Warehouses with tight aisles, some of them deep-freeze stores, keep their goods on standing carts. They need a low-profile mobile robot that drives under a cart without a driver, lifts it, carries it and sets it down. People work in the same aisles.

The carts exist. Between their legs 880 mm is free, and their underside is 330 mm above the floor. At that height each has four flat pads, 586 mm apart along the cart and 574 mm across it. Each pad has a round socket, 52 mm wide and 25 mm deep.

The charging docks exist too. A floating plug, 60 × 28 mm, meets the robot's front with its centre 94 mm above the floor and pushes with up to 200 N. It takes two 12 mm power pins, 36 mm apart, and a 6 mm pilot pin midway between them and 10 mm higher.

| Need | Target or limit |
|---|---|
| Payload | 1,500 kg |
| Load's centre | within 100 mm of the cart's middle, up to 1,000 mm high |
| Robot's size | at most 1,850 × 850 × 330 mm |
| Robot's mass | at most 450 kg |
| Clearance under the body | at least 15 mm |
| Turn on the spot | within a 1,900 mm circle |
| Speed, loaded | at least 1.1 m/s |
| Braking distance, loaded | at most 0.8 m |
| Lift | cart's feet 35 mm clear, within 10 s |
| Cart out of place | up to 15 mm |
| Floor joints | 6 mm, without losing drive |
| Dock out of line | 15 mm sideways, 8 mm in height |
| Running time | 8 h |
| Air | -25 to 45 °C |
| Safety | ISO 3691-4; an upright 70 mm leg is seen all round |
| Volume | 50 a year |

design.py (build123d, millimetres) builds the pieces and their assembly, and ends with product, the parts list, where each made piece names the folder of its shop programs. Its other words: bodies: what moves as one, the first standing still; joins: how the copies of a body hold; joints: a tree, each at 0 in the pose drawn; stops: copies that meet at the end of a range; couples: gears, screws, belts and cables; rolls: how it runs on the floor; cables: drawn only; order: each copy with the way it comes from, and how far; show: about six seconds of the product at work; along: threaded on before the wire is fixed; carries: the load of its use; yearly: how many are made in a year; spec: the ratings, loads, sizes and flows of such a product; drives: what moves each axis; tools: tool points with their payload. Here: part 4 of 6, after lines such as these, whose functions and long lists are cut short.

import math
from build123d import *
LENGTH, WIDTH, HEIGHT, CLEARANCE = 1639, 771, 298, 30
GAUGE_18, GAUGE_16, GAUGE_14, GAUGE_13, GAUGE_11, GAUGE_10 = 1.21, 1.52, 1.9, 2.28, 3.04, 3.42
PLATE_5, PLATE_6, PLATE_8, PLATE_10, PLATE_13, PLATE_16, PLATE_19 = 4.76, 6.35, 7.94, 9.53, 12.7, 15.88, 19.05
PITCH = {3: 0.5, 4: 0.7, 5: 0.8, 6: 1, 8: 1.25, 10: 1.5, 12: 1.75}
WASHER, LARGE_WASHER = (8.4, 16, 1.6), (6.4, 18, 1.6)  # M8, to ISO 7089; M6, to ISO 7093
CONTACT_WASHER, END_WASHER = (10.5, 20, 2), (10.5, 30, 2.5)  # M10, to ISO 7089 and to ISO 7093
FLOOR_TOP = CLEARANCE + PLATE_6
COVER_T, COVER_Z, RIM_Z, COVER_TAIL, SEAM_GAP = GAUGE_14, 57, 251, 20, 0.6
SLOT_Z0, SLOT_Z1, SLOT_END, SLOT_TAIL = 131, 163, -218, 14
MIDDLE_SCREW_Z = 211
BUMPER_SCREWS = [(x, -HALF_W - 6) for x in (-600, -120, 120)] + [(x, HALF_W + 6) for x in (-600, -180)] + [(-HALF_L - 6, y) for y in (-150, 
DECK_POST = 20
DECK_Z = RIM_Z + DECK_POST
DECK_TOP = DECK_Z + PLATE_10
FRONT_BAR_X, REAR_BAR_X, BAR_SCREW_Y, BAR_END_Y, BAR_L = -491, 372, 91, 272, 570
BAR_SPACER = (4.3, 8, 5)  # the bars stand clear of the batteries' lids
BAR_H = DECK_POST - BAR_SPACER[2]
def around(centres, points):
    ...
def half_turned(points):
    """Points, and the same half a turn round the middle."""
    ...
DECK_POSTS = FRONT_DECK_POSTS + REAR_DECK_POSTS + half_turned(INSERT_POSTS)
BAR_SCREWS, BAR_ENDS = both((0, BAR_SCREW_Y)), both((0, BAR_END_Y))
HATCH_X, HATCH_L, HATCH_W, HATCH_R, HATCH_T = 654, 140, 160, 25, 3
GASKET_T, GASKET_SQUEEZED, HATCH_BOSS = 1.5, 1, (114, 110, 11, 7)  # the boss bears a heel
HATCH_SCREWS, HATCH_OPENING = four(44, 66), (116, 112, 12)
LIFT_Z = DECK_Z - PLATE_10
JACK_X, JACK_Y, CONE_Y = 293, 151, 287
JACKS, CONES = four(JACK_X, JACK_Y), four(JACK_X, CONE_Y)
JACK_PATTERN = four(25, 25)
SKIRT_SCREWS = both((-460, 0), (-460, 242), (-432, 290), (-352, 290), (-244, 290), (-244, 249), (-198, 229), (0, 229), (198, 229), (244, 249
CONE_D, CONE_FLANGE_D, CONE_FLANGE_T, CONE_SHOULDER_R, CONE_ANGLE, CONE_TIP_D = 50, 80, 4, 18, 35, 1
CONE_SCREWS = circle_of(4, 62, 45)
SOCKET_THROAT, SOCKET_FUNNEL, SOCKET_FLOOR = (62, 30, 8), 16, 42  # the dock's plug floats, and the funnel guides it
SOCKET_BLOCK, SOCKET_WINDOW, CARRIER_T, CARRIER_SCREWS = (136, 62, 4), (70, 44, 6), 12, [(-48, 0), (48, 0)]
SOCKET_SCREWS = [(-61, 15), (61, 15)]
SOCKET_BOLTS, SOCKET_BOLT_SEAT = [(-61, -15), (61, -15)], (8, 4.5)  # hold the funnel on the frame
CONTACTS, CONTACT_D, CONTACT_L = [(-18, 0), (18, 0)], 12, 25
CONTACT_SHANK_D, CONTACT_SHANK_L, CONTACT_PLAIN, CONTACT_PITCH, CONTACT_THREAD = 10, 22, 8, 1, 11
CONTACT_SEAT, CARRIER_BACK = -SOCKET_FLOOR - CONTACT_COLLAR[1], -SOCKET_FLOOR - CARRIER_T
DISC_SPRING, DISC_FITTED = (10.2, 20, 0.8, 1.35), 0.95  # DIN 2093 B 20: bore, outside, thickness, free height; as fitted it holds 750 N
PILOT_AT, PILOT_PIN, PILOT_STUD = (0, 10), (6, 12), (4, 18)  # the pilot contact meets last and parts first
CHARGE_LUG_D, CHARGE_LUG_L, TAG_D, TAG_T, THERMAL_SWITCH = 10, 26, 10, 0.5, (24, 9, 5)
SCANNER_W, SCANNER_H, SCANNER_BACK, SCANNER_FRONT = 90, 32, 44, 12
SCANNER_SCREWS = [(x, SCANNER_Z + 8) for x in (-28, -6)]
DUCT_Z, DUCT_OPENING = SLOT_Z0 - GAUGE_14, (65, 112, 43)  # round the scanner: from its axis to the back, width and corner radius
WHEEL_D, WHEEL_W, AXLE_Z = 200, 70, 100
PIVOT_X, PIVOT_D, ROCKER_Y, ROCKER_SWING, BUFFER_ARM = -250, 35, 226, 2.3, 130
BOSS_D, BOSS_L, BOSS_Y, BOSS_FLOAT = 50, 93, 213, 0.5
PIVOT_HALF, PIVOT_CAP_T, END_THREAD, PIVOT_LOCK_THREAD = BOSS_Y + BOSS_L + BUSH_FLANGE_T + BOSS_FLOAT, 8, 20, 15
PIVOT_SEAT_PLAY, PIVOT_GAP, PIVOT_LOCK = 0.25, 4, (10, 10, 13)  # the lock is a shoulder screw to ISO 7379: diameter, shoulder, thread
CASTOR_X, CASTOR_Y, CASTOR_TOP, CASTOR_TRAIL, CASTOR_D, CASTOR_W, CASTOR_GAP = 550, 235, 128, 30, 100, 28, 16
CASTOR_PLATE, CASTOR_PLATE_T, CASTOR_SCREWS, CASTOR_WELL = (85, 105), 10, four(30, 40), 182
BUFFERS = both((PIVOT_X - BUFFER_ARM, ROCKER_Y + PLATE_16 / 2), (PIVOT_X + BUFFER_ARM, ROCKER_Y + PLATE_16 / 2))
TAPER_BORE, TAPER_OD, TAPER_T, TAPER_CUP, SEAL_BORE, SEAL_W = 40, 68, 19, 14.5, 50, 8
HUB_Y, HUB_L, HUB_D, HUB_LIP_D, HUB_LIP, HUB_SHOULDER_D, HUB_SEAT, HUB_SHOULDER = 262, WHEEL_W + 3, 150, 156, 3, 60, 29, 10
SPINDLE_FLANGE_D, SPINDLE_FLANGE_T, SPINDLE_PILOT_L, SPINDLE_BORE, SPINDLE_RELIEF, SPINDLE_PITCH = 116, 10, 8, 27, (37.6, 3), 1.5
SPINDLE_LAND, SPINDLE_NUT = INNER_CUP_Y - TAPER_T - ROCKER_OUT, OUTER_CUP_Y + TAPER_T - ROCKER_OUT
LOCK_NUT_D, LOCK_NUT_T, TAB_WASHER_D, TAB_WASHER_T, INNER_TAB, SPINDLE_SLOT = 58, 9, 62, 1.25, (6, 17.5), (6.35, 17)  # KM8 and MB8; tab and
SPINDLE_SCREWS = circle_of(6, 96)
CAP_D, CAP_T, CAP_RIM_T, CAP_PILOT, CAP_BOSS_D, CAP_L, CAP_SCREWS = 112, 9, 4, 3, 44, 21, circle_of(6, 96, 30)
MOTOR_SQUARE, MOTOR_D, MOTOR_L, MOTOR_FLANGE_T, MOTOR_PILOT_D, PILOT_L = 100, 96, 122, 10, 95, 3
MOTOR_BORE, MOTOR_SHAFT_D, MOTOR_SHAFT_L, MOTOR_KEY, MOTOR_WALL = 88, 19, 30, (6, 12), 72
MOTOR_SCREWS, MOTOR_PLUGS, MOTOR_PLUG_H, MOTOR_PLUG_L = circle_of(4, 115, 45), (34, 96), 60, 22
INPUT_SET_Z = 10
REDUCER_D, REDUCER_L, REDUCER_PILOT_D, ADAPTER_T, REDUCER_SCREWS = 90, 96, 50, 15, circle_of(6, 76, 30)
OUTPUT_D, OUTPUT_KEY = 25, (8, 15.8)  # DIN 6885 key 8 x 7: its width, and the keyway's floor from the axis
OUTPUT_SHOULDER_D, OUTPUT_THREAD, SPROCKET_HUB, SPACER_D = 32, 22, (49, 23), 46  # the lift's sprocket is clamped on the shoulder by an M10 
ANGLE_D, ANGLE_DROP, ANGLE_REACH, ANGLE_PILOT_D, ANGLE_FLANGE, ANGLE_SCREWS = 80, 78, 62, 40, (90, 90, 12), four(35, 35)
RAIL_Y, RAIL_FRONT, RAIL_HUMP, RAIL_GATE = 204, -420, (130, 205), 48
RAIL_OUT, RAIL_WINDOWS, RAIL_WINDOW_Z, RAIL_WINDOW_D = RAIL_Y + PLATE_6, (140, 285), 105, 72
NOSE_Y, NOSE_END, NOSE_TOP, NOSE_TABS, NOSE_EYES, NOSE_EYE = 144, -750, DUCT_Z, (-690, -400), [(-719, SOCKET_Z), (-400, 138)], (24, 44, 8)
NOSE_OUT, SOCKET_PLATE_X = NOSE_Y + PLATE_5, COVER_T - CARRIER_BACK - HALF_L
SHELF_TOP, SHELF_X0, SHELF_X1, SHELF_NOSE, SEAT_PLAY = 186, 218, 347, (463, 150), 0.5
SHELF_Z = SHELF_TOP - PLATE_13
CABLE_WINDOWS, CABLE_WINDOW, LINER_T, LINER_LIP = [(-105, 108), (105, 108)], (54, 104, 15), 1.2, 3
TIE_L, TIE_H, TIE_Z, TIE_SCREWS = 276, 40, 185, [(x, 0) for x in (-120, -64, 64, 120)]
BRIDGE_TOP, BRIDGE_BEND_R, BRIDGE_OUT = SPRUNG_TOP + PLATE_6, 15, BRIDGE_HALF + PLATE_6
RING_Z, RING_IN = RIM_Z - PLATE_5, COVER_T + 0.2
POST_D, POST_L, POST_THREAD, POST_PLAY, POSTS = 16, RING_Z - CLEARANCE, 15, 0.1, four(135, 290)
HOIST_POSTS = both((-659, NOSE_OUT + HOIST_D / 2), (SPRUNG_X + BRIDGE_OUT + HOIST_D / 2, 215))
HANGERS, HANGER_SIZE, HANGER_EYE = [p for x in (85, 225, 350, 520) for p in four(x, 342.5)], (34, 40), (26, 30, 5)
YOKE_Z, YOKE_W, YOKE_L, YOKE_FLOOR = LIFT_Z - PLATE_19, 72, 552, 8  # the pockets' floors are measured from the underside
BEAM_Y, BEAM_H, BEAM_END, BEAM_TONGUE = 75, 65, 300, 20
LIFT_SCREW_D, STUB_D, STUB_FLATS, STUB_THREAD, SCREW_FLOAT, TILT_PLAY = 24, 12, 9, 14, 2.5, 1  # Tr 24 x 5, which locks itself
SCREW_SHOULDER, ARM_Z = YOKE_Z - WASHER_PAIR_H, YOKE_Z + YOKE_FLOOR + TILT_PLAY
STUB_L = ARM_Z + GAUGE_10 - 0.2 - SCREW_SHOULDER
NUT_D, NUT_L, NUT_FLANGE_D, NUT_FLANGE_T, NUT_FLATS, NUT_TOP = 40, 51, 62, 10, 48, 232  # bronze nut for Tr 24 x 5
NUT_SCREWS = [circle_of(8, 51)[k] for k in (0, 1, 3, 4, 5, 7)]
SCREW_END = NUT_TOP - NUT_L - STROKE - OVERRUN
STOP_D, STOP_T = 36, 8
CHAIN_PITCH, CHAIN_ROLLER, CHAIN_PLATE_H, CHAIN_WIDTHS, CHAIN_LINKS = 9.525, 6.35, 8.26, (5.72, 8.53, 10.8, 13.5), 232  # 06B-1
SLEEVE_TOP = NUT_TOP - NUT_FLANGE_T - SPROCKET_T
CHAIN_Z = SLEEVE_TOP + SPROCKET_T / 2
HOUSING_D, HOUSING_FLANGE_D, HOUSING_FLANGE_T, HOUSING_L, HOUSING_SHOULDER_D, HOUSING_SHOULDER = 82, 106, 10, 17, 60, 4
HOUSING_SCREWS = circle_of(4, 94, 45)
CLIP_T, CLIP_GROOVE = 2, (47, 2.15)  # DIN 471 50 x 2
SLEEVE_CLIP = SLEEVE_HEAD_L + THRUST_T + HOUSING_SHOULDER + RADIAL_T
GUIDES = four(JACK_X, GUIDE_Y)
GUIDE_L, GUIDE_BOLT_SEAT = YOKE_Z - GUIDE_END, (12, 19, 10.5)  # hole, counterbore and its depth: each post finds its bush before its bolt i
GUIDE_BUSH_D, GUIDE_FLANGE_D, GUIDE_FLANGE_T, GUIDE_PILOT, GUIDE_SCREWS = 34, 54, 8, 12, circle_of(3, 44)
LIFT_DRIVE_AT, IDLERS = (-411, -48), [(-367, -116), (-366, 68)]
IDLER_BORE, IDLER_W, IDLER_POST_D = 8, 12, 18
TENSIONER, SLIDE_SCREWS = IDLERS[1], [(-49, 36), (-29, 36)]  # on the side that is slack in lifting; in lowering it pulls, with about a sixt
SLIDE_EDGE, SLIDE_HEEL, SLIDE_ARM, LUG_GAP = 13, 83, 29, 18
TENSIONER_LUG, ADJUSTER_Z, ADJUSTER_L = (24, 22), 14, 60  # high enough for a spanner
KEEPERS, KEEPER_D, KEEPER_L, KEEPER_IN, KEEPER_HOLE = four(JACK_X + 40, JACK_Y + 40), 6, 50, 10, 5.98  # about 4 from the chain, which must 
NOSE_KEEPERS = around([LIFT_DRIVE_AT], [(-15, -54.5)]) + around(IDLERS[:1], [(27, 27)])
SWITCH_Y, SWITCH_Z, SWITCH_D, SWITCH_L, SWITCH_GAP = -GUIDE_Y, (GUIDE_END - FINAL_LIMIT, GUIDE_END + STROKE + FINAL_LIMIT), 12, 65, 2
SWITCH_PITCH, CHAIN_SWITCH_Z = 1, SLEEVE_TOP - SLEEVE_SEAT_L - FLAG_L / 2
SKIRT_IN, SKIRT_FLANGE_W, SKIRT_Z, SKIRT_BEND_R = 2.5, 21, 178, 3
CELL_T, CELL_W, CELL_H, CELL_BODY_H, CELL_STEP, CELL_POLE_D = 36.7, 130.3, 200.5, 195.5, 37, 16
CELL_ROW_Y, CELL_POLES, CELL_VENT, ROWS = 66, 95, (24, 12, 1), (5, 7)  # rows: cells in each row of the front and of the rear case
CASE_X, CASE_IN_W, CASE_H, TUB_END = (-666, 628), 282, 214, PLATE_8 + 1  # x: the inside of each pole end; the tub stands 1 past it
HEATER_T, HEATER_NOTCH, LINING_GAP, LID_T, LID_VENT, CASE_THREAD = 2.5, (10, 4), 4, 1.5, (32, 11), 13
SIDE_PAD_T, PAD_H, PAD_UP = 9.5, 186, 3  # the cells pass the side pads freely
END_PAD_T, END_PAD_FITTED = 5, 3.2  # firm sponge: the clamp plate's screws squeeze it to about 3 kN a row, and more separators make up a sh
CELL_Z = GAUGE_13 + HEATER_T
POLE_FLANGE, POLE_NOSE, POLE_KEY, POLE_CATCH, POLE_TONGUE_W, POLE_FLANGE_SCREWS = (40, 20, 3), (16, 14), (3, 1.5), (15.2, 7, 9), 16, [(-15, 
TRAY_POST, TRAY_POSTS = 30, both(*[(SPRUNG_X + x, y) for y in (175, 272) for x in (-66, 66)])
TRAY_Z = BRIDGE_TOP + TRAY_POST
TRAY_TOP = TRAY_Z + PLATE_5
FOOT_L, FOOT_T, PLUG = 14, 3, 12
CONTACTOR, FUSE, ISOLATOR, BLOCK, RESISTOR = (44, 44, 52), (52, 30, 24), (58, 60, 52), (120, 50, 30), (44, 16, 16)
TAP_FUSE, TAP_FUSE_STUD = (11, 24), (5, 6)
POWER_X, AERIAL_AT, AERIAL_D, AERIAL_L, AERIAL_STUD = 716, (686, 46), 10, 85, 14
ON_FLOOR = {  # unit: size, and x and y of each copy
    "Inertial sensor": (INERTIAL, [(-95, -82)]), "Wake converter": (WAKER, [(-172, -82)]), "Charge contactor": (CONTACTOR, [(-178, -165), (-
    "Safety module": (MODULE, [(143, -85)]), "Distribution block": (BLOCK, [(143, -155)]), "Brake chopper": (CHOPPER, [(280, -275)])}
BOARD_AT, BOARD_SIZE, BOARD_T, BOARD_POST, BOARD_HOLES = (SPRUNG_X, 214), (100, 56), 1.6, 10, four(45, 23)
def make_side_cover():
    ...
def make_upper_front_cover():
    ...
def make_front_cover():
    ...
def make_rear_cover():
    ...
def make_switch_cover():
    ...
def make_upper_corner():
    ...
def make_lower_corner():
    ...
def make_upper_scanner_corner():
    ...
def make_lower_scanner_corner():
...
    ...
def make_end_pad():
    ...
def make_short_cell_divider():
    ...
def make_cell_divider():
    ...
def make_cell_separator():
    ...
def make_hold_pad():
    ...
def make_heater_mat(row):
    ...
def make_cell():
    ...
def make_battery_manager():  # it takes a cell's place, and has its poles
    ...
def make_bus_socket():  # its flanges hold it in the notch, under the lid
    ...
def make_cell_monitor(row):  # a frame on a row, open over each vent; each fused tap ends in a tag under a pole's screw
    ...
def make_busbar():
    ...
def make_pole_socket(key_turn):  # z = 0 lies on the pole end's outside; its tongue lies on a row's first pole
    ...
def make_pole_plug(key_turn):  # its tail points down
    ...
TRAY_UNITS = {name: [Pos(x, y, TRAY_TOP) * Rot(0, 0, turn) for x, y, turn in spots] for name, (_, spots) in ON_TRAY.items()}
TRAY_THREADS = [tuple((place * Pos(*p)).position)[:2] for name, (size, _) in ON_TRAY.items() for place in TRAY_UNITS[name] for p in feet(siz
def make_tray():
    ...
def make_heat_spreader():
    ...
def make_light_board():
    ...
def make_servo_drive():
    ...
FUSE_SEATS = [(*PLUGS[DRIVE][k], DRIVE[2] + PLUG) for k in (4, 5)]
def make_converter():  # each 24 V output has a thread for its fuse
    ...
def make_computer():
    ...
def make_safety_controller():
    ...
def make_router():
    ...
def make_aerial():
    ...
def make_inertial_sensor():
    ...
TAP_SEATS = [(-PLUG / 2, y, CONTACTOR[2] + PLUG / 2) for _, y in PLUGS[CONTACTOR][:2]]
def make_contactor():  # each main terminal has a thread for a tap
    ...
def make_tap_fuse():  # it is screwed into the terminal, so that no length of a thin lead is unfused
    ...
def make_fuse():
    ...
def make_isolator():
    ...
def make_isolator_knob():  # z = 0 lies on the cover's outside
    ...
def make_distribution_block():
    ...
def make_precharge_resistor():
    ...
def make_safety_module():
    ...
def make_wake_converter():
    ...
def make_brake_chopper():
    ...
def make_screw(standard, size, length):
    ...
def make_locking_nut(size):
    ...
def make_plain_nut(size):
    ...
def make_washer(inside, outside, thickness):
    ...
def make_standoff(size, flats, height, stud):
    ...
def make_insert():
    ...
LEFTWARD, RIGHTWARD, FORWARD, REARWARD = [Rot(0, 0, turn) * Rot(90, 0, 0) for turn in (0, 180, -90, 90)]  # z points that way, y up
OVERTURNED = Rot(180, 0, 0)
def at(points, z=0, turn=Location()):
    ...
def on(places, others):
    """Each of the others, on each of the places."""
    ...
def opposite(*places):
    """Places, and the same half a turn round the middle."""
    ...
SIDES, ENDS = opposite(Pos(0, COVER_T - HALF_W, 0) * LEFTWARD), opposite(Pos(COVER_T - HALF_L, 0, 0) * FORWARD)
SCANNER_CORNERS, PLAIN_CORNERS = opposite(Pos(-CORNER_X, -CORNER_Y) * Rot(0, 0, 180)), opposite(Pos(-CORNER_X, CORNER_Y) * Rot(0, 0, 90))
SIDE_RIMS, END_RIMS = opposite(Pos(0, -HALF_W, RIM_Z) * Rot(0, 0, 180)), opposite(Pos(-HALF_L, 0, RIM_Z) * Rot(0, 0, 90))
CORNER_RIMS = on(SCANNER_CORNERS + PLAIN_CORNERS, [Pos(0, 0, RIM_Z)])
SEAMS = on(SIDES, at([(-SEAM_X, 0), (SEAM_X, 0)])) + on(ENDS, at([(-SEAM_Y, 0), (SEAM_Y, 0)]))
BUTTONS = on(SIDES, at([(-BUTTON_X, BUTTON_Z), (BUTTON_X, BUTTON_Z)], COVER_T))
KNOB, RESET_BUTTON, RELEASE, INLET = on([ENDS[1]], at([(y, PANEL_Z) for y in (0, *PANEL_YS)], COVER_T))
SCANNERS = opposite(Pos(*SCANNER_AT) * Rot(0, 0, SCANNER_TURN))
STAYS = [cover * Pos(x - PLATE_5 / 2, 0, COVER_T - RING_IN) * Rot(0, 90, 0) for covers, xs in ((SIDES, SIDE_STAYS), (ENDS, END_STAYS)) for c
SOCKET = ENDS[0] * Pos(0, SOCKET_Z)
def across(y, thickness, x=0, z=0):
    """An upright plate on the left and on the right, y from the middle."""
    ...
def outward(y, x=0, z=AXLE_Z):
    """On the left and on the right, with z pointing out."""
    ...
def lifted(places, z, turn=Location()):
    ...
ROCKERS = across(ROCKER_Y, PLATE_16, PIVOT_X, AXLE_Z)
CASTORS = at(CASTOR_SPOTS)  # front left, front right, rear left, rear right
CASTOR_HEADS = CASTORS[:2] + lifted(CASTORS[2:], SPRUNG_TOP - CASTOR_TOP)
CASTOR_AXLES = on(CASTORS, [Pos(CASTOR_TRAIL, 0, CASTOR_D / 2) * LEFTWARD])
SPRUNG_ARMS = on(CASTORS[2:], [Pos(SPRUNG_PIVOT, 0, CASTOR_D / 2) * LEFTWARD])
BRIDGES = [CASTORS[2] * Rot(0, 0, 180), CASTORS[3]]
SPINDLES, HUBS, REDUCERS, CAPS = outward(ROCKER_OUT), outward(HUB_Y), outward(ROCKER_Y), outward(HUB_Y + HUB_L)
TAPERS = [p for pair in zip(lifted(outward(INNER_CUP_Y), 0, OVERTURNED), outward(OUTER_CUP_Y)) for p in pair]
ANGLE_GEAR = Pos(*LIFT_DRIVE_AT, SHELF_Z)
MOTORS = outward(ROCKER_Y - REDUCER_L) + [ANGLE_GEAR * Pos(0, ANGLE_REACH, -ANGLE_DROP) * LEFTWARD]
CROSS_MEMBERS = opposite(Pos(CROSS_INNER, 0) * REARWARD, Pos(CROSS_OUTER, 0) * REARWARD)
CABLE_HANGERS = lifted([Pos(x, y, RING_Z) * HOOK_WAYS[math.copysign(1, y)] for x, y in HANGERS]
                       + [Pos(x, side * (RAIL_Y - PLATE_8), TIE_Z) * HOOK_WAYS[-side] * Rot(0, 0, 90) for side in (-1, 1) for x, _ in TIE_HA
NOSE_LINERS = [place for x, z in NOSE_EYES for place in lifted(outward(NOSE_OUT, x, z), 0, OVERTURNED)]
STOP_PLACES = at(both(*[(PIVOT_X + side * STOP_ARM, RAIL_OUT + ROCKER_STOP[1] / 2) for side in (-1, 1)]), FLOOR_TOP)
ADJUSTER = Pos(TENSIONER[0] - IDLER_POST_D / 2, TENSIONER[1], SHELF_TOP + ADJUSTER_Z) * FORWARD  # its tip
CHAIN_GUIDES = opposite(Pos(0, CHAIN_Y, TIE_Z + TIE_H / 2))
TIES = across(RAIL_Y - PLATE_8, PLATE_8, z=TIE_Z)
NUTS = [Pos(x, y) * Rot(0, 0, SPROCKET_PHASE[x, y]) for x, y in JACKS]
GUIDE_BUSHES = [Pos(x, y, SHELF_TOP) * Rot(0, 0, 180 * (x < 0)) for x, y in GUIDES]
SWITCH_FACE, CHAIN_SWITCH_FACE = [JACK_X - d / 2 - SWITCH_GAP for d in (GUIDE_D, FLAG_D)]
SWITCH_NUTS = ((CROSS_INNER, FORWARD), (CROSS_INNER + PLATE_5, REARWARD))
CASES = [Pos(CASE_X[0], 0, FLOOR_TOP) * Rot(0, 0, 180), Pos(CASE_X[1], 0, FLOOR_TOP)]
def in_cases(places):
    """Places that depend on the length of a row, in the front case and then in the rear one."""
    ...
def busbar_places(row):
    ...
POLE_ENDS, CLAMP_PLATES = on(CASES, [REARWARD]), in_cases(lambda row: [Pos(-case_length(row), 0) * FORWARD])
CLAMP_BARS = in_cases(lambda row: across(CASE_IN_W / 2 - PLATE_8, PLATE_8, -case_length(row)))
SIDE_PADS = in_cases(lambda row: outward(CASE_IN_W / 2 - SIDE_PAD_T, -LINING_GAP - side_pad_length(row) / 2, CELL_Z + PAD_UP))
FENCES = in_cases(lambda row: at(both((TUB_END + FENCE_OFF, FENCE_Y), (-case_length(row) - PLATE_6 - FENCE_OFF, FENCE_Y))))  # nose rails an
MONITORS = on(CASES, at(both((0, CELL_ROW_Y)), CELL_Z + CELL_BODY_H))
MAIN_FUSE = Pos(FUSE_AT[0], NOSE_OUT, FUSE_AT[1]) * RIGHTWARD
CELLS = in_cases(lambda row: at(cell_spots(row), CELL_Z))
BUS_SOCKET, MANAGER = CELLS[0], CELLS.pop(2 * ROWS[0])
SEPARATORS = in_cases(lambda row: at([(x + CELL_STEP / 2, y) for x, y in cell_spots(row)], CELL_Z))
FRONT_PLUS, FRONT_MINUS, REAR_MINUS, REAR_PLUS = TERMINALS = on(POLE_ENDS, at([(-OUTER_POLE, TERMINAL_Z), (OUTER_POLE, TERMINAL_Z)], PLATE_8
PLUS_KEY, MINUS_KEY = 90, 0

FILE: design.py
FLOOR_UNITS = {name: at(spots, FLOOR_TOP) for name, (_, spots) in ON_FLOOR.items()}
RIGHT_DRIVE, LIFT_DRIVE, LEFT_DRIVE, CONVERTER = [Pos(x, y, FLOOR_TOP + GAUGE_11) for x, y in around(SPREADERS, DRIVE_SPOTS)]
CONTACT_ENDS = on([SOCKET], at(CONTACTS, CONTACT_SEAT - CONTACT_SHANK_L, OVERTURNED))
CHARGE_LUGS = [CONTACT_ENDS[0] * Rot(0, 0, 180), CONTACT_ENDS[1]]
THERMAL_SWITCHES = lifted(CONTACT_ENDS, GAUGE_16, Rot(0, 0, 90))
CONTACT_BACKS = on([SOCKET], at(CONTACTS, CARRIER_BACK, OVERTURNED))
CONTACTORS = TRAY_UNITS["Contactor"] + FLOOR_UNITS["Charge contactor"]
CONTROL_FUSE, COMPUTER_FUSE = [CONVERTER * Pos(*seat) for seat in FUSE_SEATS]
TAP_FUSES = [CONTACTORS[unit] * Pos(*TAP_SEATS[terminal]) * FORWARD for unit, terminal in ((0, 1), (0, 0), (2, 1), (3, 0))] + [COMPUTER_FUSE]
BOARD = Pos(*BOARD_AT, TRAY_TOP + BOARD_POST)

# Screws of rockers, wheels and lift that have no locking nut are set in medium thread-locker
SCREWS = {  # name: standard, thread, length, and where its head bears
    "Rear castor screw": ("ISO4762", 8, 30, on(CASTORS[2:], at(CASTOR_SCREWS, BRIDGE_TOP))),
    "Front castor screw": ("ISO4762", 8, 35, on(CASTORS[:2], at(CASTOR_SCREWS, CASTOR_TOP + PLATE_13))),
    "Spindle screw": ("ISO4762", 8, 25, on(SPINDLES, at(SPINDLE_SCREWS, SPINDLE_FLANGE_T))),
    "Reducer screw": ("ISO4762", 6, 35, on(SPINDLES, at(REDUCER_SCREWS, SPINDLE_FLANGE_T))),
    "Hub screw": ("ISO4762", 6, 20, on(CAPS, at(CAP_SCREWS, CAP_T))),
    "Motor screw": ("ISO4762", 8, 20, on(MOTORS, at(MOTOR_SCREWS, -MOTOR_FLANGE_T, OVERTURNED))),
    "Input set screw": ("ISO4026", 5, 8, on(MOTORS, [Pos(0, MOTOR_SHAFT_D / 2 + 8, INPUT_SET_Z) * RIGHTWARD])),
    "Pivot screw": ("ISO4762", 8, 25, outward(PIVOT_HALF + PIVOT_CAP_T, PIVOT_X)),
    "Tie screw": ("ISO4762", 10, 30, on(lifted(outward(RAIL_Y - PLATE_8, z=TIE_Z), 0, OVERTURNED), at(TIE_SCREWS))),
    "Housing screw": ("ISO4762", 6, 20, at(around(JACKS, HOUSING_SCREWS), SHELF_TOP + HOUSING_FLANGE_T)),
    "Guide screw": ("ISO4762", 5, 16, on(GUIDE_BUSHES, at(GUIDE_SCREWS, GUIDE_FLANGE_T))),
    "Gearmotor screw": ("ISO4017", 8, 25, at(GEARMOTOR_SCREWS, SHELF_TOP + WASHER[2])),  # a spanner reaches them under the sprocket
    "Sprocket set screw": ("ISO4026", 6, 12, [Pos(*LIFT_DRIVE_AT, CHAIN_Z - 14) * FORWARD * Pos(0, 0, OUTPUT_D / 2 + 12)]),
    "Sprocket end screw": ("ISO4762", 10, 20, at([LIFT_DRIVE_AT], SPROCKET_TOP + END_WASHER[2])),
    "Idler screw": ("ISO4762", 8, 50, at(IDLERS[:1], CHAIN_Z + IDLER_W / 2)),
    "Tensioner screw": ("ISO4762", 8, 40, at([TENSIONER], CHAIN_Z + IDLER_W / 2 + WASHER[2])),
    "Slide screw": ("ISO4762", 8, 20, at(TENSIONER_SCREWS, SHELF_TOP + PLATE_10 + WASHER[2])),
    "Chain adjuster": ("ISO4017", 6, ADJUSTER_L, lifted([ADJUSTER], ADJUSTER_L)),
    "Chain guide screw": ("ISO10642", 4, 16, on(CHAIN_GUIDES, at(CHAIN_GUIDE_SCREWS, GROOVE_SUNK))),
    "Nut screw": ("ISO4762", 6, 25, on(NUTS, at(NUT_SCREWS, NUT_TOP))),
    "Stop screw": ("ISO10642", 8, 20, at(JACKS, SCREW_END - STOP_T, OVERTURNED)),
    "Lift screw bolt": ("ISO7380", 6, 12, at(JACKS, ARM_Z + GAUGE_10 + LARGE_WASHER[2])),
    "Guide post bolt": ("ISO4762", 10, 25, at(GUIDES, LIFT_Z - GUIDE_BOLT_SEAT[2])),
    "Yoke screw": ("ISO10642", 6, 25, at(around(JACKS, JACK_PATTERN), DECK_Z)),
    "Skirt screw": ("ISO10642", 5, 16, at(SKIRT_SCREWS, DECK_Z)),
    "Cone screw": ("ISO10642", 4, 12, at(around(CONES, CONE_SCREWS), DECK_Z + CONE_FLANGE_T)),
    "Clamp screw": ("ISO10642", 4, 16, on(CLAMP_PLATES, at(CLAMP_SCREWS, PLATE_6))),
    "Terminal screw": ("ISO4762", 4, 10, on(TERMINALS, at(POLE_FLANGE_SCREWS, POLE_FLANGE[2]))),
    "Pole screw": ("ISO7380", 5, 8, in_cases(lambda row: at(around(cell_spots(row), POLES), POLE_Z + GAUGE_16 + TAG_T))),
    "Lid screw": ("ISO7380", 4, 10, in_cases(lambda row: at(lid_screws(row), CASE_H + LID_T))),
    "Fuse screw": ("ISO4762", 4, 8, on([MAIN_FUSE], at(feet(FUSE), FOOT_T))),
    "Drive screw": ("ISO4762", 4, 12, at(DRIVE_SCREWS, FLOOR_TOP + GAUGE_11 + FOOT_T)),
    "Foot screw": ("ISO4762", 4, 8, at(FOOT_SCREWS, FLOOR_TOP + FOOT_T)),
    "Unit screw": ("ISO4762", 4, 8, at(TRAY_THREADS, TRAY_TOP + FOOT_T)),
    "Board screw": ("ISO4762", 3, 6, on([BOARD], at(BOARD_HOLES, BOARD_T))),
    "Tray screw": ("ISO4762", 6, 12, at(TRAY_POSTS, TRAY_TOP)),
    "Scanner screw": ("ISO4762", 5, 12, on(SCANNERS, [p for x, z in SCANNER_SCREWS for p in outward(SCANNER_W / 2 + PLATE_5, x, z)])),
    "Scanner foot screw": ("ISO4762", 5, 10, at(SCANNER_FLOOR_SCREWS, FLOOR_TOP + PLATE_5)),
    "Rim screw": ("ISO4762", 5, 16, at(RIM_SCREWS, RING_Z, OVERTURNED)),
    "Post screw": ("ISO4762", 6, 16, at(POSTS, RIM_Z)),
    "Hoist screw": ("ISO4762", 12, 25, at(HOIST_POSTS, RIM_Z)),
    "Carrier screw": ("ISO10642", 5, 20, on([SOCKET], at(CARRIER_SCREWS, -SOCKET_FLOOR))),
    "Contact screw": ("ISO4762", 5, 10, lifted(THERMAL_SWITCHES, TAG_T)),
    "Socket bolt": ("ISO4762", 4, 55, on([SOCKET], at(SOCKET_BOLTS, -SOCKET_BOLT_SEAT[1]))),
    "Socket screw": ("ISO7380", 3, 6, on([SOCKET], at(SOCKET_SCREWS, COVER_T))),
    "Cover screw": ("ISO7380", 4, 8, on(SEAMS, at(LOWER_THREADS + UPPER_THREADS, COVER_T)) + on(SIDES, at([(0, MIDDLE_SCREW_Z)], COVER_T))),
    "Bumper screw": ("ISO10642", 4, 16, at(half_turned(BUMPER_SCREWS), CLEARANCE, OVERTURNED)),
    "Deck screw": ("ISO10642", 4, 16, at(DECK_POSTS + around([(FRONT_BAR_X, 0), (REAR_BAR_X, 0)], BAR_SCREWS), DECK_TOP)),
    "Deck bar screw": ("ISO10642", 4, 35, at(RING_THREADS[len(DECK_POSTS):], DECK_TOP)),
    "Hatch screw": ("ISO10642", 3, 12, at(around([(HATCH_X, 0)], HATCH_SCREWS), DECK_TOP + GASKET_SQUEEZED + HATCH_T)),
}


def copies(piece, places):
    return [place * piece for place in places]


def screws(name):
    *size, places = SCREWS[name]
    return copies(make_screw(*size), places)


if __name__ == "__main__":
    assembly = Compound(children=[
        Pos(0, 0, CLEARANCE) * make_floor(),  # Floor-1
        *copies(make_front_rail(), across(RAIL_Y, PLATE_6)),  # Front rail
        *copies(make_rear_rail(), across(RAIL_Y, PLATE_6)),  # Rear rail
        *copies(make_rail_knee(), across(RAIL_OUT, PLATE_16)),  # Rail knee
        *copies(make_nose_rail(), across(NOSE_Y, PLATE_5)),  # Nose rail
        Pos(SOCKET_PLATE_X, 0) * REARWARD * make_socket_plate(),  # Socket plate-1
        *copies(make_battery_fence(), FENCES),  # Battery fence
        *copies(make_rocker_stop(), STOP_PLACES),  # Rocker stop
        *copies(make_rail_tie(), TIES),  # Rail tie
        *copies(make_cross_member(), CROSS_MEMBERS),  # Cross member
        *copies(make_liner(CABLE_WINDOW, PLATE_5), on(CROSS_MEMBERS, at(CABLE_WINDOWS))),  # Window liner
        *copies(make_liner(NOSE_EYE, PLATE_5), NOSE_LINERS),  # Nose liner
        *copies(make_rail_liner(), outward(RAIL_Y, RAIL_WINDOWS[0], RAIL_WINDOW_Z)),  # Rail liner
        *copies(make_locking_nut(10), on(outward(RAIL_OUT, z=TIE_Z), at(TIE_SCREWS))),  # Tie nut
        *copies(make_cover_stay(), STAYS),  # Cover stay
        Pos(0, 0, SHELF_Z) * Rot(0, 0, 180) * make_front_shelf(),  # Front shelf-1
        Pos(0, 0, SHELF_Z) * make_rear_shelf(),  # Rear shelf-1
        *copies(make_castor_bridge(), BRIDGES),  # Castor bridge
        *copies(make_lower_bracket(), lifted(SEAMS, -PLATE_5)),  # Lower bracket
        *copies(make_duct_plate(), opposite(Pos(0, 0, DUCT_Z), Pos(0, 0, SLOT_Z1))),  # Duct plate
        *copies(make_duct_wall(), opposite(Pos(0, 0, SLOT_Z0))),  # Duct wall
        Pos(0, 0, RING_Z) * make_top_frame(),  # Top frame-1
        *copies(make_post(), at(POSTS, CLEARANCE)),  # Post
        *copies(make_hoist_post(), at(HOIST_POSTS, CLEARANCE)),  # Hoist post
        *copies(make_upper_bracket(), lifted(SEAMS, -PLATE_5)),  # Upper bracket
        *copies(make_middle_bracket(), lifted(SIDES, -PLATE_5)),  # Middle bracket
        *copies(make_cable_hanger(), CABLE_HANGERS),  # Cable hanger
        *copies(make_hanger_liner(), on(CABLE_HANGERS, [Pos(0, -HANGER_SIZE[1] / 2)])),  # Hanger liner
        *copies(make_rocker_arm(), ROCKERS),  # Rocker arm
        *copies(make_rocker_boss(), outward(BOSS_Y, PIVOT_X)),  # Rocker boss
        *copies(make_castor_pad(), lifted(CASTORS[:1], CASTOR_TOP + PLATE_13, OVERTURNED) + lifted(CASTORS[1:2], CASTOR_TOP)),  # Castor pad
        *copies(make_pivot_bush(), lifted(outward(BOSS_Y, PIVOT_X), 0, OVERTURNED)),  # Inner bush
        *copies(make_pivot_bush(), outward(BOSS_Y + BOSS_L, PIVOT_X)),  # Outer bush
        Pos(PIVOT_X, 0, AXLE_Z) * LEFTWARD * make_pivot_axle(),  # Pivot axle-1
        *copies(make_pivot_cap(), outward(PIVOT_HALF, PIVOT_X)),  # Pivot cap
        Pos(PIVOT_X + PIVOT_D / 2, 0, AXLE_Z) * REARWARD * make_axle_lock(),  # Axle lock screw-1
        *copies(make_buffer(), at(BUFFERS, FLOOR_TOP)),  # Buffer
        *copies(make_castor_plate(), CASTOR_HEADS[:2]),  # Castor plate
        *copies(make_castor_fork(), CASTORS[:2]),  # Castor fork
        *copies(make_castor_wheels(), CASTOR_AXLES[:2]),  # Castor wheels
        *copies(make_castor_plate(), CASTOR_HEADS[2:]),  # Sprung castor plate
        *copies(make_sprung_fork(), CASTORS[2:]),  # Sprung castor fork
        *copies(make_sprung_arm(), SPRUNG_ARMS),  # Sprung castor arm
        *copies(make_castor_wheels(), CASTOR_AXLES[2:]),  # Sprung castor wheels
        *copies(make_locking_nut(8), on(CASTOR_HEADS, at(CASTOR_SCREWS, CASTOR_TOP - CASTOR_PLATE_T, OVERTURNED))),  # Castor nut
        *copies(make_spindle(), SPINDLES),  # Spindle
        *copies(make_hub(), HUBS),  # Hub
        *copies(make_tyre_band(), lifted(HUBS, HUB_LIP)),  # Tyre band
        *copies(make_tyre(), lifted(HUBS, HUB_LIP)),  # Tyre
        *copies(make_hub_seal(), lifted(HUBS, 0.5)),  # Hub seal
        *copies(make_taper_cup(), TAPERS),  # Taper cup
        *copies(make_taper_cone(), TAPERS),  # Taper cone
        *copies(make_tab_washer(), lifted(SPINDLES, SPINDLE_NUT)),  # Tab washer
        *copies(make_lock_nut(), lifted(SPINDLES, SPINDLE_NUT + TAB_WASHER_T)),  # Lock nut
        *copies(make_drive_cap(), CAPS),  # Drive cap
        *copies(make_reducer_housing(), REDUCERS),  # Reducer housing
        *copies(make_reducer_output(), REDUCERS),  # Reducer output
        *copies(make_reducer_input(), MOTORS[:2]),  # Reducer input
        *copies(make_motor_housing(), MOTORS),  # Motor housing
        *copies(make_motor_stator(), MOTORS),  # Motor stator
        *copies(make_motor_rotor(), MOTORS),  # Motor rotor
        *copies(make_motor_brake(), MOTORS),  # Motor brake

        *copies(make_motor_encoder(), MOTORS),  # Motor encoder
        ANGLE_GEAR * make_angle_housing(),  # Lift reducer housing-1
        ANGLE_GEAR * make_angle_output(),  # Lift reducer output-1
        MOTORS[2] * make_angle_input(),  # Lift reducer input-1
        *copies(make_washer(*WASHER), at(GEARMOTOR_SCREWS, SHELF_TOP)),  # Gearmotor washer
        Pos(*LIFT_DRIVE_AT, CHAIN_Z) * make_drive_sprocket(),  # Drive sprocket-1
        Pos(*LIFT_DRIVE_AT, SPACER_Z) * make_sprocket_spacer(),  # Sprocket spacer-1
        Pos(*LIFT_DRIVE_AT, SPROCKET_TOP) * make_washer(*END_WASHER),  # End washer-1
        Pos(*IDLERS[0], SHELF_TOP) * make_idler_post(),  # Idler post-1
        Pos(*TENSIONER, SHELF_TOP) * make_tensioner_slide(),  # Tensioner slide-1
        Pos(*TENSIONER, SHELF_TOP + PLATE_10) * make_tensioner_post(),  # Tensioner post-1
        *copies(make_washer(*WASHER), at(TENSIONER_SCREWS, SHELF_TOP + PLATE_10) + at([TENSIONER], CHAIN_Z + IDLER_W / 2)),  # Tensioner washer
        ADJUSTER * Pos(0, -ADJUSTER_Z, LUG_GAP) * make_tensioner_lug(),  # Tensioner lug-1
        ADJUSTER * Pos(0, 0, LUG_GAP + PLATE_8) * make_plain_nut(6),  # Adjuster nut-1
        *copies(make_chain_keeper(), at(NOSE_KEEPERS + KEEPERS, SHELF_TOP - KEEPER_IN)),  # Chain keeper
        *copies(make_chain_guide(), CHAIN_GUIDES),  # Chain guide
        *copies(make_idler_race(), at(IDLERS, CHAIN_Z)),  # Idler race
        *copies(make_idler(), [Pos(x, y, CHAIN_Z) * Rot(0, 0, SPROCKET_PHASE[x, y]) for x, y in IDLERS]),  # Idler
        Pos(0, 0, CHAIN_Z) * make_chain(),  # Chain-1
        *copies(make_jack_housing(), at(JACKS, SHELF_TOP)),  # Jack housing
        *copies(make_thrust_ball_bearing_housing_washer(), at(JACKS, SHELF_TOP)),  # Thrust seat
        *copies(make_thrust_ball_bearing_balls(), at(JACKS, SHELF_TOP)),  # Thrust balls
        *copies(make_thrust_ball_bearing_shaft_washer(), at(JACKS, SHELF_TOP)),  # Thrust runner
        *copies(make_radial_outer(), at(JACKS, SLEEVE_TOP - SLEEVE_CLIP)),  # Radial outer ring
        *copies(make_radial_inner(), at(JACKS, SLEEVE_TOP - SLEEVE_CLIP)),  # Radial inner ring
        *copies(make_nut_sleeve(), lifted(NUTS, SLEEVE_TOP)),  # Nut sleeve
        *copies(make_circlip(), at(JACKS, SLEEVE_TOP - SLEEVE_CLIP - CLIP_T)),  # Circlip
        *copies(make_nut_sprocket(), lifted(NUTS, CHAIN_Z)),  # Nut sprocket
        *copies(make_lift_nut(), lifted(NUTS, NUT_TOP - NUT_FLANGE_T)),  # Lift nut
        *copies(make_lift_screw(), at(JACKS, SCREW_SHOULDER)),  # Lift screw
        *copies(make_ball_washer(), at(JACKS, SCREW_SHOULDER)),  # Ball washer
        *copies(make_cone_seat(), at(JACKS, SCREW_SHOULDER)),  # Cone seat
        *copies(make_torque_arm(), [Pos(x, y, ARM_Z) * Rot(0, 0, 180 * (y < 0)) for x, y in JACKS]),  # Torque arm
        *copies(make_washer(*LARGE_WASHER), at(JACKS, ARM_Z + GAUGE_10)),  # Arm washer
        *copies(make_stop_washer(), at(JACKS, SCREW_END, OVERTURNED)),  # Stop washer
        *copies(make_guide_bush(), GUIDE_BUSHES),  # Guide bush
        *copies(make_guide_post(), at(GUIDES, YOKE_Z)),  # Guide post
        *copies(make_lift_switch(), [Pos(SWITCH_FACE, SWITCH_Y, z) * FORWARD for z in SWITCH_Z]),  # Lift switch
        *copies(make_plain_nut(SWITCH_D), [Pos(x, SWITCH_Y, z) * way for x, way in SWITCH_NUTS for z in SWITCH_Z]),  # Switch nut
        Pos(CHAIN_SWITCH_FACE, JACK_Y, CHAIN_SWITCH_Z) * FORWARD * make_lift_switch(),  # Chain switch-1
        *copies(make_plain_nut(SWITCH_D), [Pos(x, JACK_Y, CHAIN_SWITCH_Z) * way for x, way in SWITCH_NUTS]),  # Chain switch nut
        *copies(make_yoke(), at([(-JACK_X, 0), (JACK_X, 0)], YOKE_Z)),  # Yoke
        *copies(make_lift_beam(), across(BEAM_Y - PLATE_10 / 2, PLATE_10)),  # Lift beam
        Pos(0, 0, LIFT_Z) * make_lift_plate(),  # Lift plate-1
        Pos(0, 0, SKIRT_TOP) * make_skirt_flange(),  # Skirt flange-1
        Pos(0, 0, SKIRT_Z) * make_left_skirt(),  # Left skirt-1
        Pos(0, 0, SKIRT_Z) * OVERTURNED * make_right_skirt(),  # Right skirt-1
        *copies(make_ear_guard(), [Pos(x, y, GUARD_Z) * Rot(0, 0, math.copysign(90, y) - GUARD_ANGLE / 2) for x, y in CONES]),  # Ear guard
        *copies(make_cone(), at(CONES, DECK_Z)),  # Cone
        CASES[0] * make_short_battery_tub(),  # Short battery tub-1
        CASES[1] * make_battery_tub(),  # Battery tub-1
        *copies(make_pole_end(), POLE_ENDS),  # Pole end
        *copies(make_clamp_bar(), CLAMP_BARS),  # Clamp bar
        *copies(make_clamp_plate(), CLAMP_PLATES),  # Clamp plate
        CASES[0] * Pos(0, 0, GAUGE_13) * make_heater_mat(ROWS[0]),  # Short heater mat-1
        CASES[1] * Pos(0, 0, GAUGE_13) * make_heater_mat(ROWS[1]),  # Heater mat-1
        *copies(make_short_side_pad(), SIDE_PADS[:2]),  # Short side pad
        *copies(make_side_pad(), SIDE_PADS[2:]),  # Side pad
        *copies(make_end_pad(), on(CLAMP_PLATES, [Pos(0, CELL_Z + PAD_UP, -END_PAD_T)])),  # End pad
        CASES[0] * Pos(0, LID_T / 2, CELL_Z) * LEFTWARD * make_short_cell_divider(),  # Short cell divider-1
        CASES[1] * Pos(0, LID_T / 2, CELL_Z) * LEFTWARD * make_cell_divider(),  # Cell divider-1
        *copies(make_cell(), CELLS),  # Cell
        *copies(make_cell_separator(), SEPARATORS),  # Cell separator
        *copies(make_cell_monitor(ROWS[0]), MONITORS[:2]),  # Short cell monitor
        *copies(make_cell_monitor(ROWS[1]), MONITORS[2:]),  # Cell monitor
        MANAGER * make_battery_manager(),  # Battery manager-1
        BUS_SOCKET * make_bus_socket(),  # Bus socket-1
        *copies(make_busbar(), in_cases(busbar_places)),  # Busbar
        *copies(make_pole_socket(PLUS_KEY), [FRONT_PLUS, REAR_PLUS]),  # Plus socket
        *copies(make_pole_socket(MINUS_KEY), [FRONT_MINUS, REAR_MINUS]),  # Minus socket
        *copies(make_pole_plug(PLUS_KEY), [FRONT_PLUS, REAR_PLUS]),  # Plus plug
        *copies(make_pole_plug(MINUS_KEY), [FRONT_MINUS, REAR_MINUS]),  # Minus plug
        CASES[0] * Pos(0, 0, CASE_H) * make_short_battery_lid(),  # Short battery lid-1
        CASES[1] * Pos(0, 0, CASE_H) * make_battery_lid(),  # Battery lid-1
        *copies(make_heat_spreader(), at(SPREADERS, FLOOR_TOP)),  # Heat spreader
        *copies(make_servo_drive(), [LEFT_DRIVE, RIGHT_DRIVE, LIFT_DRIVE]),  # Servo drive
        CONVERTER * make_converter(),  # Converter-1
        *copies(make_inertial_sensor(), FLOOR_UNITS["Inertial sensor"]),  # Inertial sensor
        *copies(make_wake_converter(), FLOOR_UNITS["Wake converter"]),  # Wake converter
        *copies(make_safety_module(), FLOOR_UNITS["Safety module"]),  # Safety module
        *copies(make_brake_chopper(), FLOOR_UNITS["Brake chopper"]),  # Brake chopper
        *copies(make_distribution_block(), FLOOR_UNITS["Distribution block"]),  # Distribution block
        *copies(make_standoff(6, 10, TRAY_POST, 10), at(TRAY_POSTS, BRIDGE_TOP)),  # Tray post
        Pos(0, 0, TRAY_Z) * make_tray(),  # Tray-1
        *copies(make_computer(), TRAY_UNITS["Computer"]),  # Computer
        *copies(make_safety_controller(), TRAY_UNITS["Safety controller"]),  # Safety controller
        *copies(make_router(), TRAY_UNITS["Router"]),  # Router
        Pos(*AERIAL_AT, TRAY_TOP) * make_aerial(),  # Aerial-1
        Pos(*AERIAL_AT, TRAY_Z) * OVERTURNED * make_locking_nut(6),  # Aerial nut-1
        *copies(make_isolator(), TRAY_UNITS["Isolator"]),  # Isolator
        KNOB * make_isolator_knob(),  # Isolator knob-1
        MAIN_FUSE * make_fuse(),  # Fuse-1
        *copies(make_precharge_resistor(), TRAY_UNITS["Precharge resistor"]),  # Precharge resistor
        *copies(make_contactor(), CONTACTORS),  # Contactor
        *copies(make_tap_fuse(), TAP_FUSES),  # Tap fuse
        CONTROL_FUSE * make_tap_fuse(),  # Control fuse-1
        *copies(make_standoff(3, 5.5, BOARD_POST, 6), at(around([BOARD_AT], BOARD_HOLES), TRAY_TOP)),  # Board post
        BOARD * make_light_board(),  # Light board-1
        *copies(make_scanner_bracket(), SCANNERS),  # Scanner bracket
        *copies(make_scanner_body(), SCANNERS),  # Scanner body
        *copies(make_scanner_hood(), SCANNERS),  # Scanner hood
        *copies(make_scanner_cap(), SCANNERS),  # Scanner cap
        *copies(make_side_rim(), SIDE_RIMS),  # Side rim
        *copies(make_end_rim(), END_RIMS),  # End rim
        *copies(make_corner_rim(), CORNER_RIMS),  # Corner rim
        Pos(0, 0, RIM_Z) * make_light_strip(),  # Light strip-1
        *copies(make_side_cover(), SIDES),  # Side cover
        ENDS[0] * make_upper_front_cover(),  # Upper front cover-1
        ENDS[1] * make_switch_cover(),  # Switch cover-1
        ENDS[0] * make_front_cover(),  # Front cover-1
        ENDS[1] * make_rear_cover(),  # Rear cover-1
        *copies(make_upper_corner(), PLAIN_CORNERS),  # Upper corner
        *copies(make_lower_corner(), PLAIN_CORNERS),  # Lower corner
        *copies(make_upper_scanner_corner(), SCANNER_CORNERS),  # Upper scanner corner
        *copies(make_lower_scanner_corner(), SCANNER_CORNERS),  # Lower scanner corner
        SOCKET * make_socket(),  # Charging socket-1
        *copies(make_insert(), on([SOCKET], at(SOCKET_SCREWS))),  # Socket insert
        SOCKET * Pos(0, 0, CARRIER_BACK) * make_contact_carrier(),  # Contact carrier-1
        *copies(make_contact(), on([SOCKET], at(CONTACTS, CONTACT_SEAT))),  # Charging contact
        *copies(make_washer(*CONTACT_WASHER), CONTACT_BACKS),  # Contact washer
        *copies(make_disc_spring(), lifted(CONTACT_BACKS, CONTACT_WASHER[2])),  # Disc spring
        *copies(make_plain_nut(CONTACT_SHANK_D), lifted(CONTACT_BACKS, CONTACT_WASHER[2] + DISC_FITTED)),  # Contact nut
        SOCKET * Pos(*PILOT_AT, -SOCKET_FLOOR) * make_pilot_contact(),  # Pilot contact-1
        SOCKET * Pos(*PILOT_AT, CARRIER_BACK) * OVERTURNED * make_plain_nut(PILOT_STUD[0]),  # Pilot nut-1
        *copies(make_charge_lug(), CHARGE_LUGS),  # Charge lug
        *copies(make_thermal_switch(), THERMAL_SWITCHES),  # Thermal switch
        *copies(make_button_body(), BUTTONS),  # Stop button body
        *copies(make_button_head(), BUTTONS),  # Stop button head
        RESET_BUTTON * make_reset_button(),  # Reset button-1
        RELEASE * make_release_switch(),  # Release switch-1
        RELEASE * make_release_lock(),  # Release lock-1
        INLET * make_service_inlet(),  # Service inlet-1
        *copies(make_button_nut(), BUTTONS + [RESET_BUTTON, RELEASE, INLET]),  # Button ring
        *copies(make_bumper_rail(), opposite(Pos(0, 0, FLOOR_TOP))),  # Bumper rail
        *copies(make_safety_edge(), opposite(Pos(0, 0, CLEARANCE))),  # Safety edge
        *copies(make_standoff(4, 7, DECK_POST, 8), at(DECK_POSTS, RIM_Z)),  # Deck post
        *copies(make_washer(*BAR_SPACER), at(RING_THREADS[len(DECK_POSTS):], RIM_Z)),  # Bar spacer
        *copies(make_deck_bar(), at([(FRONT_BAR_X, 0), (REAR_BAR_X, 0)], DECK_Z - BAR_H)),  # Deck bar
        *copies(make_hold_pad(), in_cases(lambda row: at(ears(row), DECK_Z - FLOOR_TOP))),  # Hold pad
        Pos(0, 0, DECK_Z) * make_front_deck(),  # Front deck-1
        Pos(0, 0, DECK_Z) * make_rear_deck(),  # Rear deck-1
        *copies(make_deck_insert(), opposite(Pos(0, 0, DECK_Z))),  # Deck insert
        Pos(HATCH_X, 0, DECK_TOP) * make_hatch_gasket(),  # Hatch gasket-1
        Pos(HATCH_X, 0, DECK_TOP + GASKET_SQUEEZED) * make_hatch(),  # Hatch-1
        *screws("Rear castor screw"),  # Rear castor screw
        *screws("Front castor screw"),  # Front castor screw
        *screws("Spindle screw"),  # Spindle screw
        *screws("Reducer screw"),  # Reducer screw
        *screws("Hub screw"),  # Hub screw
        *screws("Motor screw"),  # Motor screw
        *screws("Input set screw"),  # Input set screw
        *screws("Pivot screw"),  # Pivot screw
        *screws("Tie screw"),  # Tie screw
        *screws("Housing screw"),  # Housing screw
        *screws("Guide screw"),  # Guide screw
        *screws("Gearmotor screw"),  # Gearmotor screw
        *screws("Sprocket set screw"),  # Sprocket set screw
        *screws("Sprocket end screw"),  # Sprocket end screw
        *screws("Idler screw"),  # Idler screw
        *screws("Tensioner screw"),  # Tensioner screw
        *screws("Slide screw"),  # Slide screw
        *screws("Chain adjuster"),  # Chain adjuster
        *screws("Chain guide screw"),  # Chain guide screw
        *screws("Nut screw"),  # Nut screw
        *screws("Stop screw"),  # Stop screw
        *screws("Lift screw bolt"),  # Lift screw bolt
        *screws("Guide post bolt"),  # Guide post bolt
        *screws("Yoke screw"),  # Yoke screw
        *screws("Skirt screw"),  # Skirt screw
        *screws("Cone screw"),  # Cone screw
        *screws("Clamp screw"),  # Clamp screw
        *screws("Terminal screw"),  # Terminal screw
        *screws("Pole screw"),  # Pole screw
        *screws("Lid screw"),  # Lid screw
        *screws("Fuse screw"),  # Fuse screw
        *screws("Drive screw"),  # Drive screw
        *screws("Foot screw"),  # Foot screw
        *screws("Unit screw"),  # Unit screw
        *screws("Board screw"),  # Board screw
        *screws("Tray screw"),  # Tray screw
        *screws("Scanner screw"),  # Scanner screw
        *screws("Scanner foot screw"),  # Scanner foot screw
        *screws("Rim screw"),  # Rim screw
        *screws("Post screw"),  # Post screw
        *screws("Hoist screw"),  # Hoist screw
        *screws("Carrier screw"),  # Carrier screw
        *screws("Contact screw"),  # Contact screw
        *screws("Socket bolt"),  # Socket bolt
        *screws("Socket screw"),  # Socket screw
        *screws("Cover screw"),  # Cover screw
        *screws("Bumper screw"),  # Bumper screw
        *screws("Deck screw"),  # Deck screw
        *screws("Deck bar screw"),  # Deck bar screw
        *screws("Hatch screw"),  # Hatch screw
    ])


# The product
def named(piece, first, last=None):
    """Copies first to last of a piece, counted from 1."""
    return [f"{piece}-{k}" for k in range(first, (last or first) + 1)]


def share(piece, each, k):
    """The k-th share of a piece's copies, counted from 0."""
    return named(piece, each * k + 1, each * (k + 1))


def every(piece, count=None):
    return named(piece, 1, count or len(SCREWS[piece][3]))


def one_each(k, *pieces):
    return [f"{piece}-{k + 1}" for piece in pieces]


def made(material, finish, *names):
    return {name: {"folder": name.lower().replace(" ", "_"), "material": material, "finish": finish} for name in names}


def bought(what, **parts):
    """The parts of one bought unit, each with its material, finish, grams and any threads."""
    return {name.replace("_", " "): {"bought": what, "material": material, "finish": finish, "grams": grams, **(more[0] if more else {})} for name, (material, finish, grams, *more) in parts.items()}


def thread(size, start, end, male=False, pitch=None):
    return {"male": male, "d": size, "pitch": pitch or PITCH[size], "from": list(start), "to": list(end)}


def tapped(points, size, z0, z1):
    return [thread(size, (x, y, z0), (x, y, z1)) for x, y in points]


def standoff(size, height, stud):
    return {"threads": [thread(size, (0, 0, 0), (0, 0, -stud), male=True), thread(size, (0, 0, height), (0, 0, height - min(2.5 * size, height - 3)))]}


FRAME_PAINT, COVER_PAINT, DECK_PAINT, BLACK = "#2f2c24 paint", "#3a362c paint", "#59595b paint", "#141414 plastic"
POLE_THREADS = {"threads": tapped(POLES, 5, CELL_H, CELL_H - 8)}
INPUT_THREAD = {"threads": [thread(5, (0, 18, INPUT_SET_Z), (0, MOTOR_SHAFT_D / 2, INPUT_SET_Z))]}
BUTTON_THREAD = {"threads": [thread(22, (0, 0, -12), (0, 0, -0.5), True, 1.5)]}
FUSE_STUD_THREAD = {"threads": [thread(TAP_FUSE_STUD[0], (0, 0, 0), (0, 0, -TAP_FUSE_STUD[1]), male=True)]}
SWITCH_THREAD = {"threads": [thread(SWITCH_D, (0, 0, 0), (0, 0, SWITCH_L), True, SWITCH_PITCH)]}
PIECES = {
    **made("structural steel S355", FRAME_PAINT, "Floor", "Front rail", "Rear rail", "Rail tie", "Cross member", "Front shelf", "Rear shelf", "Castor bridge", "Yoke", "Upper bracket", "Cover stay",
           "Nose rail", "Socket plate", "Lift beam", "Middle bracket", "Tensioner lug", "Rail knee", "Hoist post"),
    **made("structural steel S355", "zinc steel", "Torque arm", "Tensioner slide", "Sprocket spacer", "Clamp plate"),
    **made("structural steel S355", "#c8641e paint", "Rocker arm", "Rocker boss", "Castor pad"),
    **made("structural steel S355", DECK_PAINT, "Lift plate"),
    **made("mild steel S235", FRAME_PAINT, "Lower bracket", "Top frame", "Post", "Cable hanger", "Skirt flange", "Scanner bracket", "Battery fence", "Rocker stop"),
    **made("steel DC01", FRAME_PAINT, "Duct plate", "Duct wall", "Left skirt", "Right skirt", "Ear guard"),
    **made("steel DC01", COVER_PAINT, "Side cover", "Upper front cover", "Switch cover", "Front cover", "Rear cover", "Upper corner", "Lower corner", "Upper scanner corner", "Lower scanner corner"),
    **made("steel C45", "zinc steel", "Spindle", "Hub", "Drive cap", "Jack housing", "Nut sleeve", "Pivot cap", "Stop washer", "Idler post", "Tensioner post"),
    **made("hardened shaft steel", "bright steel", "Pivot axle", "Guide post"),
    **made("alloy steel 42CrMo4", "blackened steel", "Cone"),
    **made("phosphor bronze", "bronze", "Guide bush"),
    **made("brass C360", "silver", "Charging contact"),
    **made("copper", "tin", "Busbar"),
    **made("aluminium 5052-H32", DECK_PAINT, "Front deck", "Rear deck", "Deck insert"),
    **made("aluminium 5052-H32", "aluminium", "Battery tub", "Short battery tub", "Pole end", "Clamp bar", "Heat spreader", "Tray"),
    **made("aluminium 6063-T6", "aluminium", "Deck bar"),
    **made("aluminium 6063-T6", "#101010 paint", "Bumper rail"),
    **made("phenolic laminate", BLACK, "Side rim", "End rim", "Corner rim"),  # it expands nearly as the steel under it, from -30 to 50 C
    **made("phenolic laminate", BLACK, "Contact carrier"),  # a flame-retardant electrical grade
    **made("ABS", "#59595b plastic", "Hatch"),
    **made("PC", "clear", "Battery lid", "Short battery lid", "Cell divider", "Short cell divider"),
    **made("ASA", "#26262a plastic", "Charging socket"),
    **made("foam", "#3c3c3c plastic", "Side pad", "Short side pad", "End pad", "Hatch gasket"),  # closed-cell EPDM sponge
    **made("FR4", "green plastic", "Light board"),
    **bought("servo motor 1 kW 72 V 3000 rpm with 4 N m spring brake and safety encoder",
             Motor_housing=("aluminium", "#1e1e22 paint", 1000), Motor_stator=("steel", "copper", 1300), Motor_rotor=("steel", "bright steel", 900),
             Motor_brake=("steel", "grey steel", 850), Motor_encoder=("PA6", "blue plastic", 80)),
    **bought("planetary reducer 90 mm 25:1, 160 N m rated, 290 peak, with long splined shaft",
             Reducer_housing=("steel", "grey steel", 2500, {"threads": tapped(REDUCER_SCREWS, 6, 0, -11) + tapped(MOTOR_SCREWS, 8, -REDUCER_L, ADAPTER_T - REDUCER_L)}),
             Reducer_output=("steel", "bright steel", 1000), Reducer_input=("steel", "bright steel", 220, INPUT_THREAD)),
    **bought("right-angle planetary reducer 80 mm 20:1 120 N m",
             Lift_reducer_housing=("aluminium", "grey steel", 2700, {"threads": tapped(ANGLE_SCREWS, 8, 0, -ANGLE_FLANGE[2]) + [
                 thread(8, (x, ANGLE_REACH, z - ANGLE_DROP), (x, ANGLE_REACH - ADAPTER_T, z - ANGLE_DROP)) for x, z in MOTOR_SCREWS]}),
             Lift_reducer_output=("steel", "bright steel", 900, {"threads": tapped([(0, 0)], 10, OUTPUT_END, OUTPUT_END - OUTPUT_THREAD)}),
             Lift_reducer_input=("steel", "bright steel", 220, INPUT_THREAD)),
    **bought("twin-wheel swivel castor 100 mm, polyurethane, 600 kg, plate 105 x 85 with holes at 80 x 60",
             Castor_plate=("steel", "zinc steel", 750),
             Castor_fork=("steel", "zinc steel", 900), Castor_wheels=("polyurethane on steel", "#7a4a1e plastic", 1400)),
    **bought("sprung twin-wheel swivel castor 100 mm, polyurethane, 600 kg, preloaded to 3.2 kN, 5.8 kN at its 8 mm of travel, plate 105 x 85 with holes at 80 x 60",
             Sprung_castor_plate=("steel", "zinc steel", 750), Sprung_castor_fork=("steel", "zinc steel", 1450), Sprung_castor_arm=("steel", "zinc steel", 340),
             Sprung_castor_wheels=("polyurethane on steel", "#7a4a1e plastic", 1400)),
    **bought("press-on tyre 200 x 70, polyurethane on a steel band, 950 kg", Tyre=("polyurethane", "#7a4a1e plastic", 900), Tyre_band=("steel", "grey steel", 1600)),
    **bought("taper roller bearing 32008, 40 x 68 x 19", Taper_cup=("bearing steel 100Cr6", "ground steel", 89), Taper_cone=("bearing steel 100Cr6", "ground steel", 181)),
    **bought("shaft seal 50 x 68 x 8", Hub_seal=("rubber NBR", "black rubber", 20)),
    **bought("bearing nut KM8, M40 x 1.5", Lock_nut=("steel", "blackened steel", 85, {"threads": [thread(TAPER_BORE, (0, 0, 0), (0, 0, LOCK_NUT_T), pitch=SPINDLE_PITCH)]})),
    **bought("tab washer MB8", Tab_washer=("steel", "bright steel", 12)),
    **bought("shoulder screw 10 x 10, M8, ISO 7379, 12.9", Axle_lock_screw=("alloy steel 12.9", "blackened steel", 20, {"threads": [thread(8, (0, 0, 0), (0, 0, -PIVOT_LOCK[2]), male=True)]})),
    **bought("flanged composite bush 35 x 39 x 26, flange 47", Inner_bush=("bronze", "bronze", 55)),
    **bought("flanged composite bush 35 x 39 x 26, flange 47", Outer_bush=("bronze", "bronze", 55)),
    **bought("polyurethane buffer 25 x 20 M6", Buffer=("rubber", "#c8a01e plastic", 20, {"threads": [thread(6, (0, 0, 0), (0, 0, -6), male=True)]})),

    **bought("trapezoidal screw Tr 24 x 5 with flanged bronze nut, machined to order", Lift_nut=("phosphor bronze", "bronze", 505),
             Lift_screw=("steel C45", "bright steel", 450, {"threads": tapped([(0, 0)], 6, STUB_L, STUB_L - STUB_THREAD)
                                                                + tapped([(0, 0)], 8, SCREW_END - SCREW_SHOULDER, SCREW_END - SCREW_SHOULDER + END_THREAD)})),
    **bought("spherical washer DIN 6319 C, for M12", Ball_washer=("hardened steel", "blackened steel", 8)),
    **bought("conical seat DIN 6319 D, for M12", Cone_seat=("hardened steel", "blackened steel", 10)),
    **bought("large washer ISO 7093 M6", Arm_washer=("steel", "zinc steel", 3)),
    **bought("large washer ISO 7093 M10", End_washer=("steel", "zinc steel", 12)),
    **bought("disc spring DIN 2093 B, 20 x 10.2 x 0.8, 748 N", Disc_spring=("spring steel", "blackened steel", 1.5, {"flexible": True})),
    **bought("chain guide profile 20 x 15 for 06B-1, cut and drilled to order", Chain_guide=("HDPE", "#2e8b3c plastic", 95)),
    **bought("thrust ball bearing 51110, 50 x 70 x 14", Thrust_seat=("bearing steel 100Cr6", "ground steel", 59.2), Thrust_runner=("bearing steel 100Cr6", "ground steel", 60.8),
             Thrust_balls=("bearing steel 100Cr6 balls in a pressed steel cage", "bright steel", 40)),
    **bought("ball bearing 6910-2RS, 50 x 72 x 12", Radial_outer_ring=("bearing steel 100Cr6", "ground steel", 65), Radial_inner_ring=("bearing steel 100Cr6", "ground steel", 70)),
    **bought("shaft circlip DIN 471 50 x 2", Circlip=("spring steel", "blackened steel", 10, {"flexible": True})),
    **bought("plate sprocket 06B-1, 30 teeth, bored 40 and drilled to order", Nut_sprocket=("steel C45", "steel", 195)),
    **bought("sprocket 06B-1, 30 teeth, bore 25, keyway 8", Drive_sprocket=("steel C45", "steel", 450, {"threads": [thread(6, (-SPROCKET_HUB[0] / 2, 0, -14), (-OUTPUT_D / 2, 0, -14))]})),
    **bought("idler sprocket 06B-1, 18 teeth, with ball bearing", Idler=("steel C45", "steel", 90), Idler_race=("bearing steel 100Cr6", "ground steel", 35)),
    **bought(f"roller chain 06B-1, simplex, {CHAIN_LINKS} pitches, closed by a riveted link", Chain=("steel", "grey steel", 930)),
    **bought("inductive proximity switch M12, 4 mm, 24 V", Lift_switch=("brass", "nickel", 30, SWITCH_THREAD)),
    **bought("inductive proximity switch M12, 4 mm, 24 V, 1 kHz", Chain_switch=("brass", "nickel", 30, SWITCH_THREAD)),
    "Chain switch nut": {"bought": "ISO4035 M12x1"},
    "Switch nut": {"bought": "ISO4035 M12x1"},
    "Tie nut": {"bought": "ISO7040 M10"},
    "Castor nut": {"bought": "ISO7040 M8"},
    "Aerial nut": {"bought": "ISO7040 M6"},
    "Gearmotor washer": {"bought": "ISO7089 M8"},
    "Tensioner washer": {"bought": "ISO7089 M8"},
    "Adjuster nut": {"bought": "ISO4032 M6"},
    "Chain keeper": {"bought": f"ISO2338 {KEEPER_D}x{KEEPER_L}"},
    "Contact nut": {"bought": "ISO4035 M10x1"},
    "Contact washer": {"bought": "ISO7089 M10"},
    "Pilot nut": {"bought": "ISO4032 M4"},
    **bought("self-adhesive rubber edge angle for 5 mm plate, cut to 290", Window_liner=("rubber EPDM", "black rubber", 5)),
    **bought("self-adhesive rubber edge angle for 3.5 mm plate, cut to 90", Hanger_liner=("rubber EPDM", "black rubber", 2)),
    **bought("self-adhesive rubber edge angle for 5 mm plate, cut to 120", Nose_liner=("rubber EPDM", "black rubber", 2)),
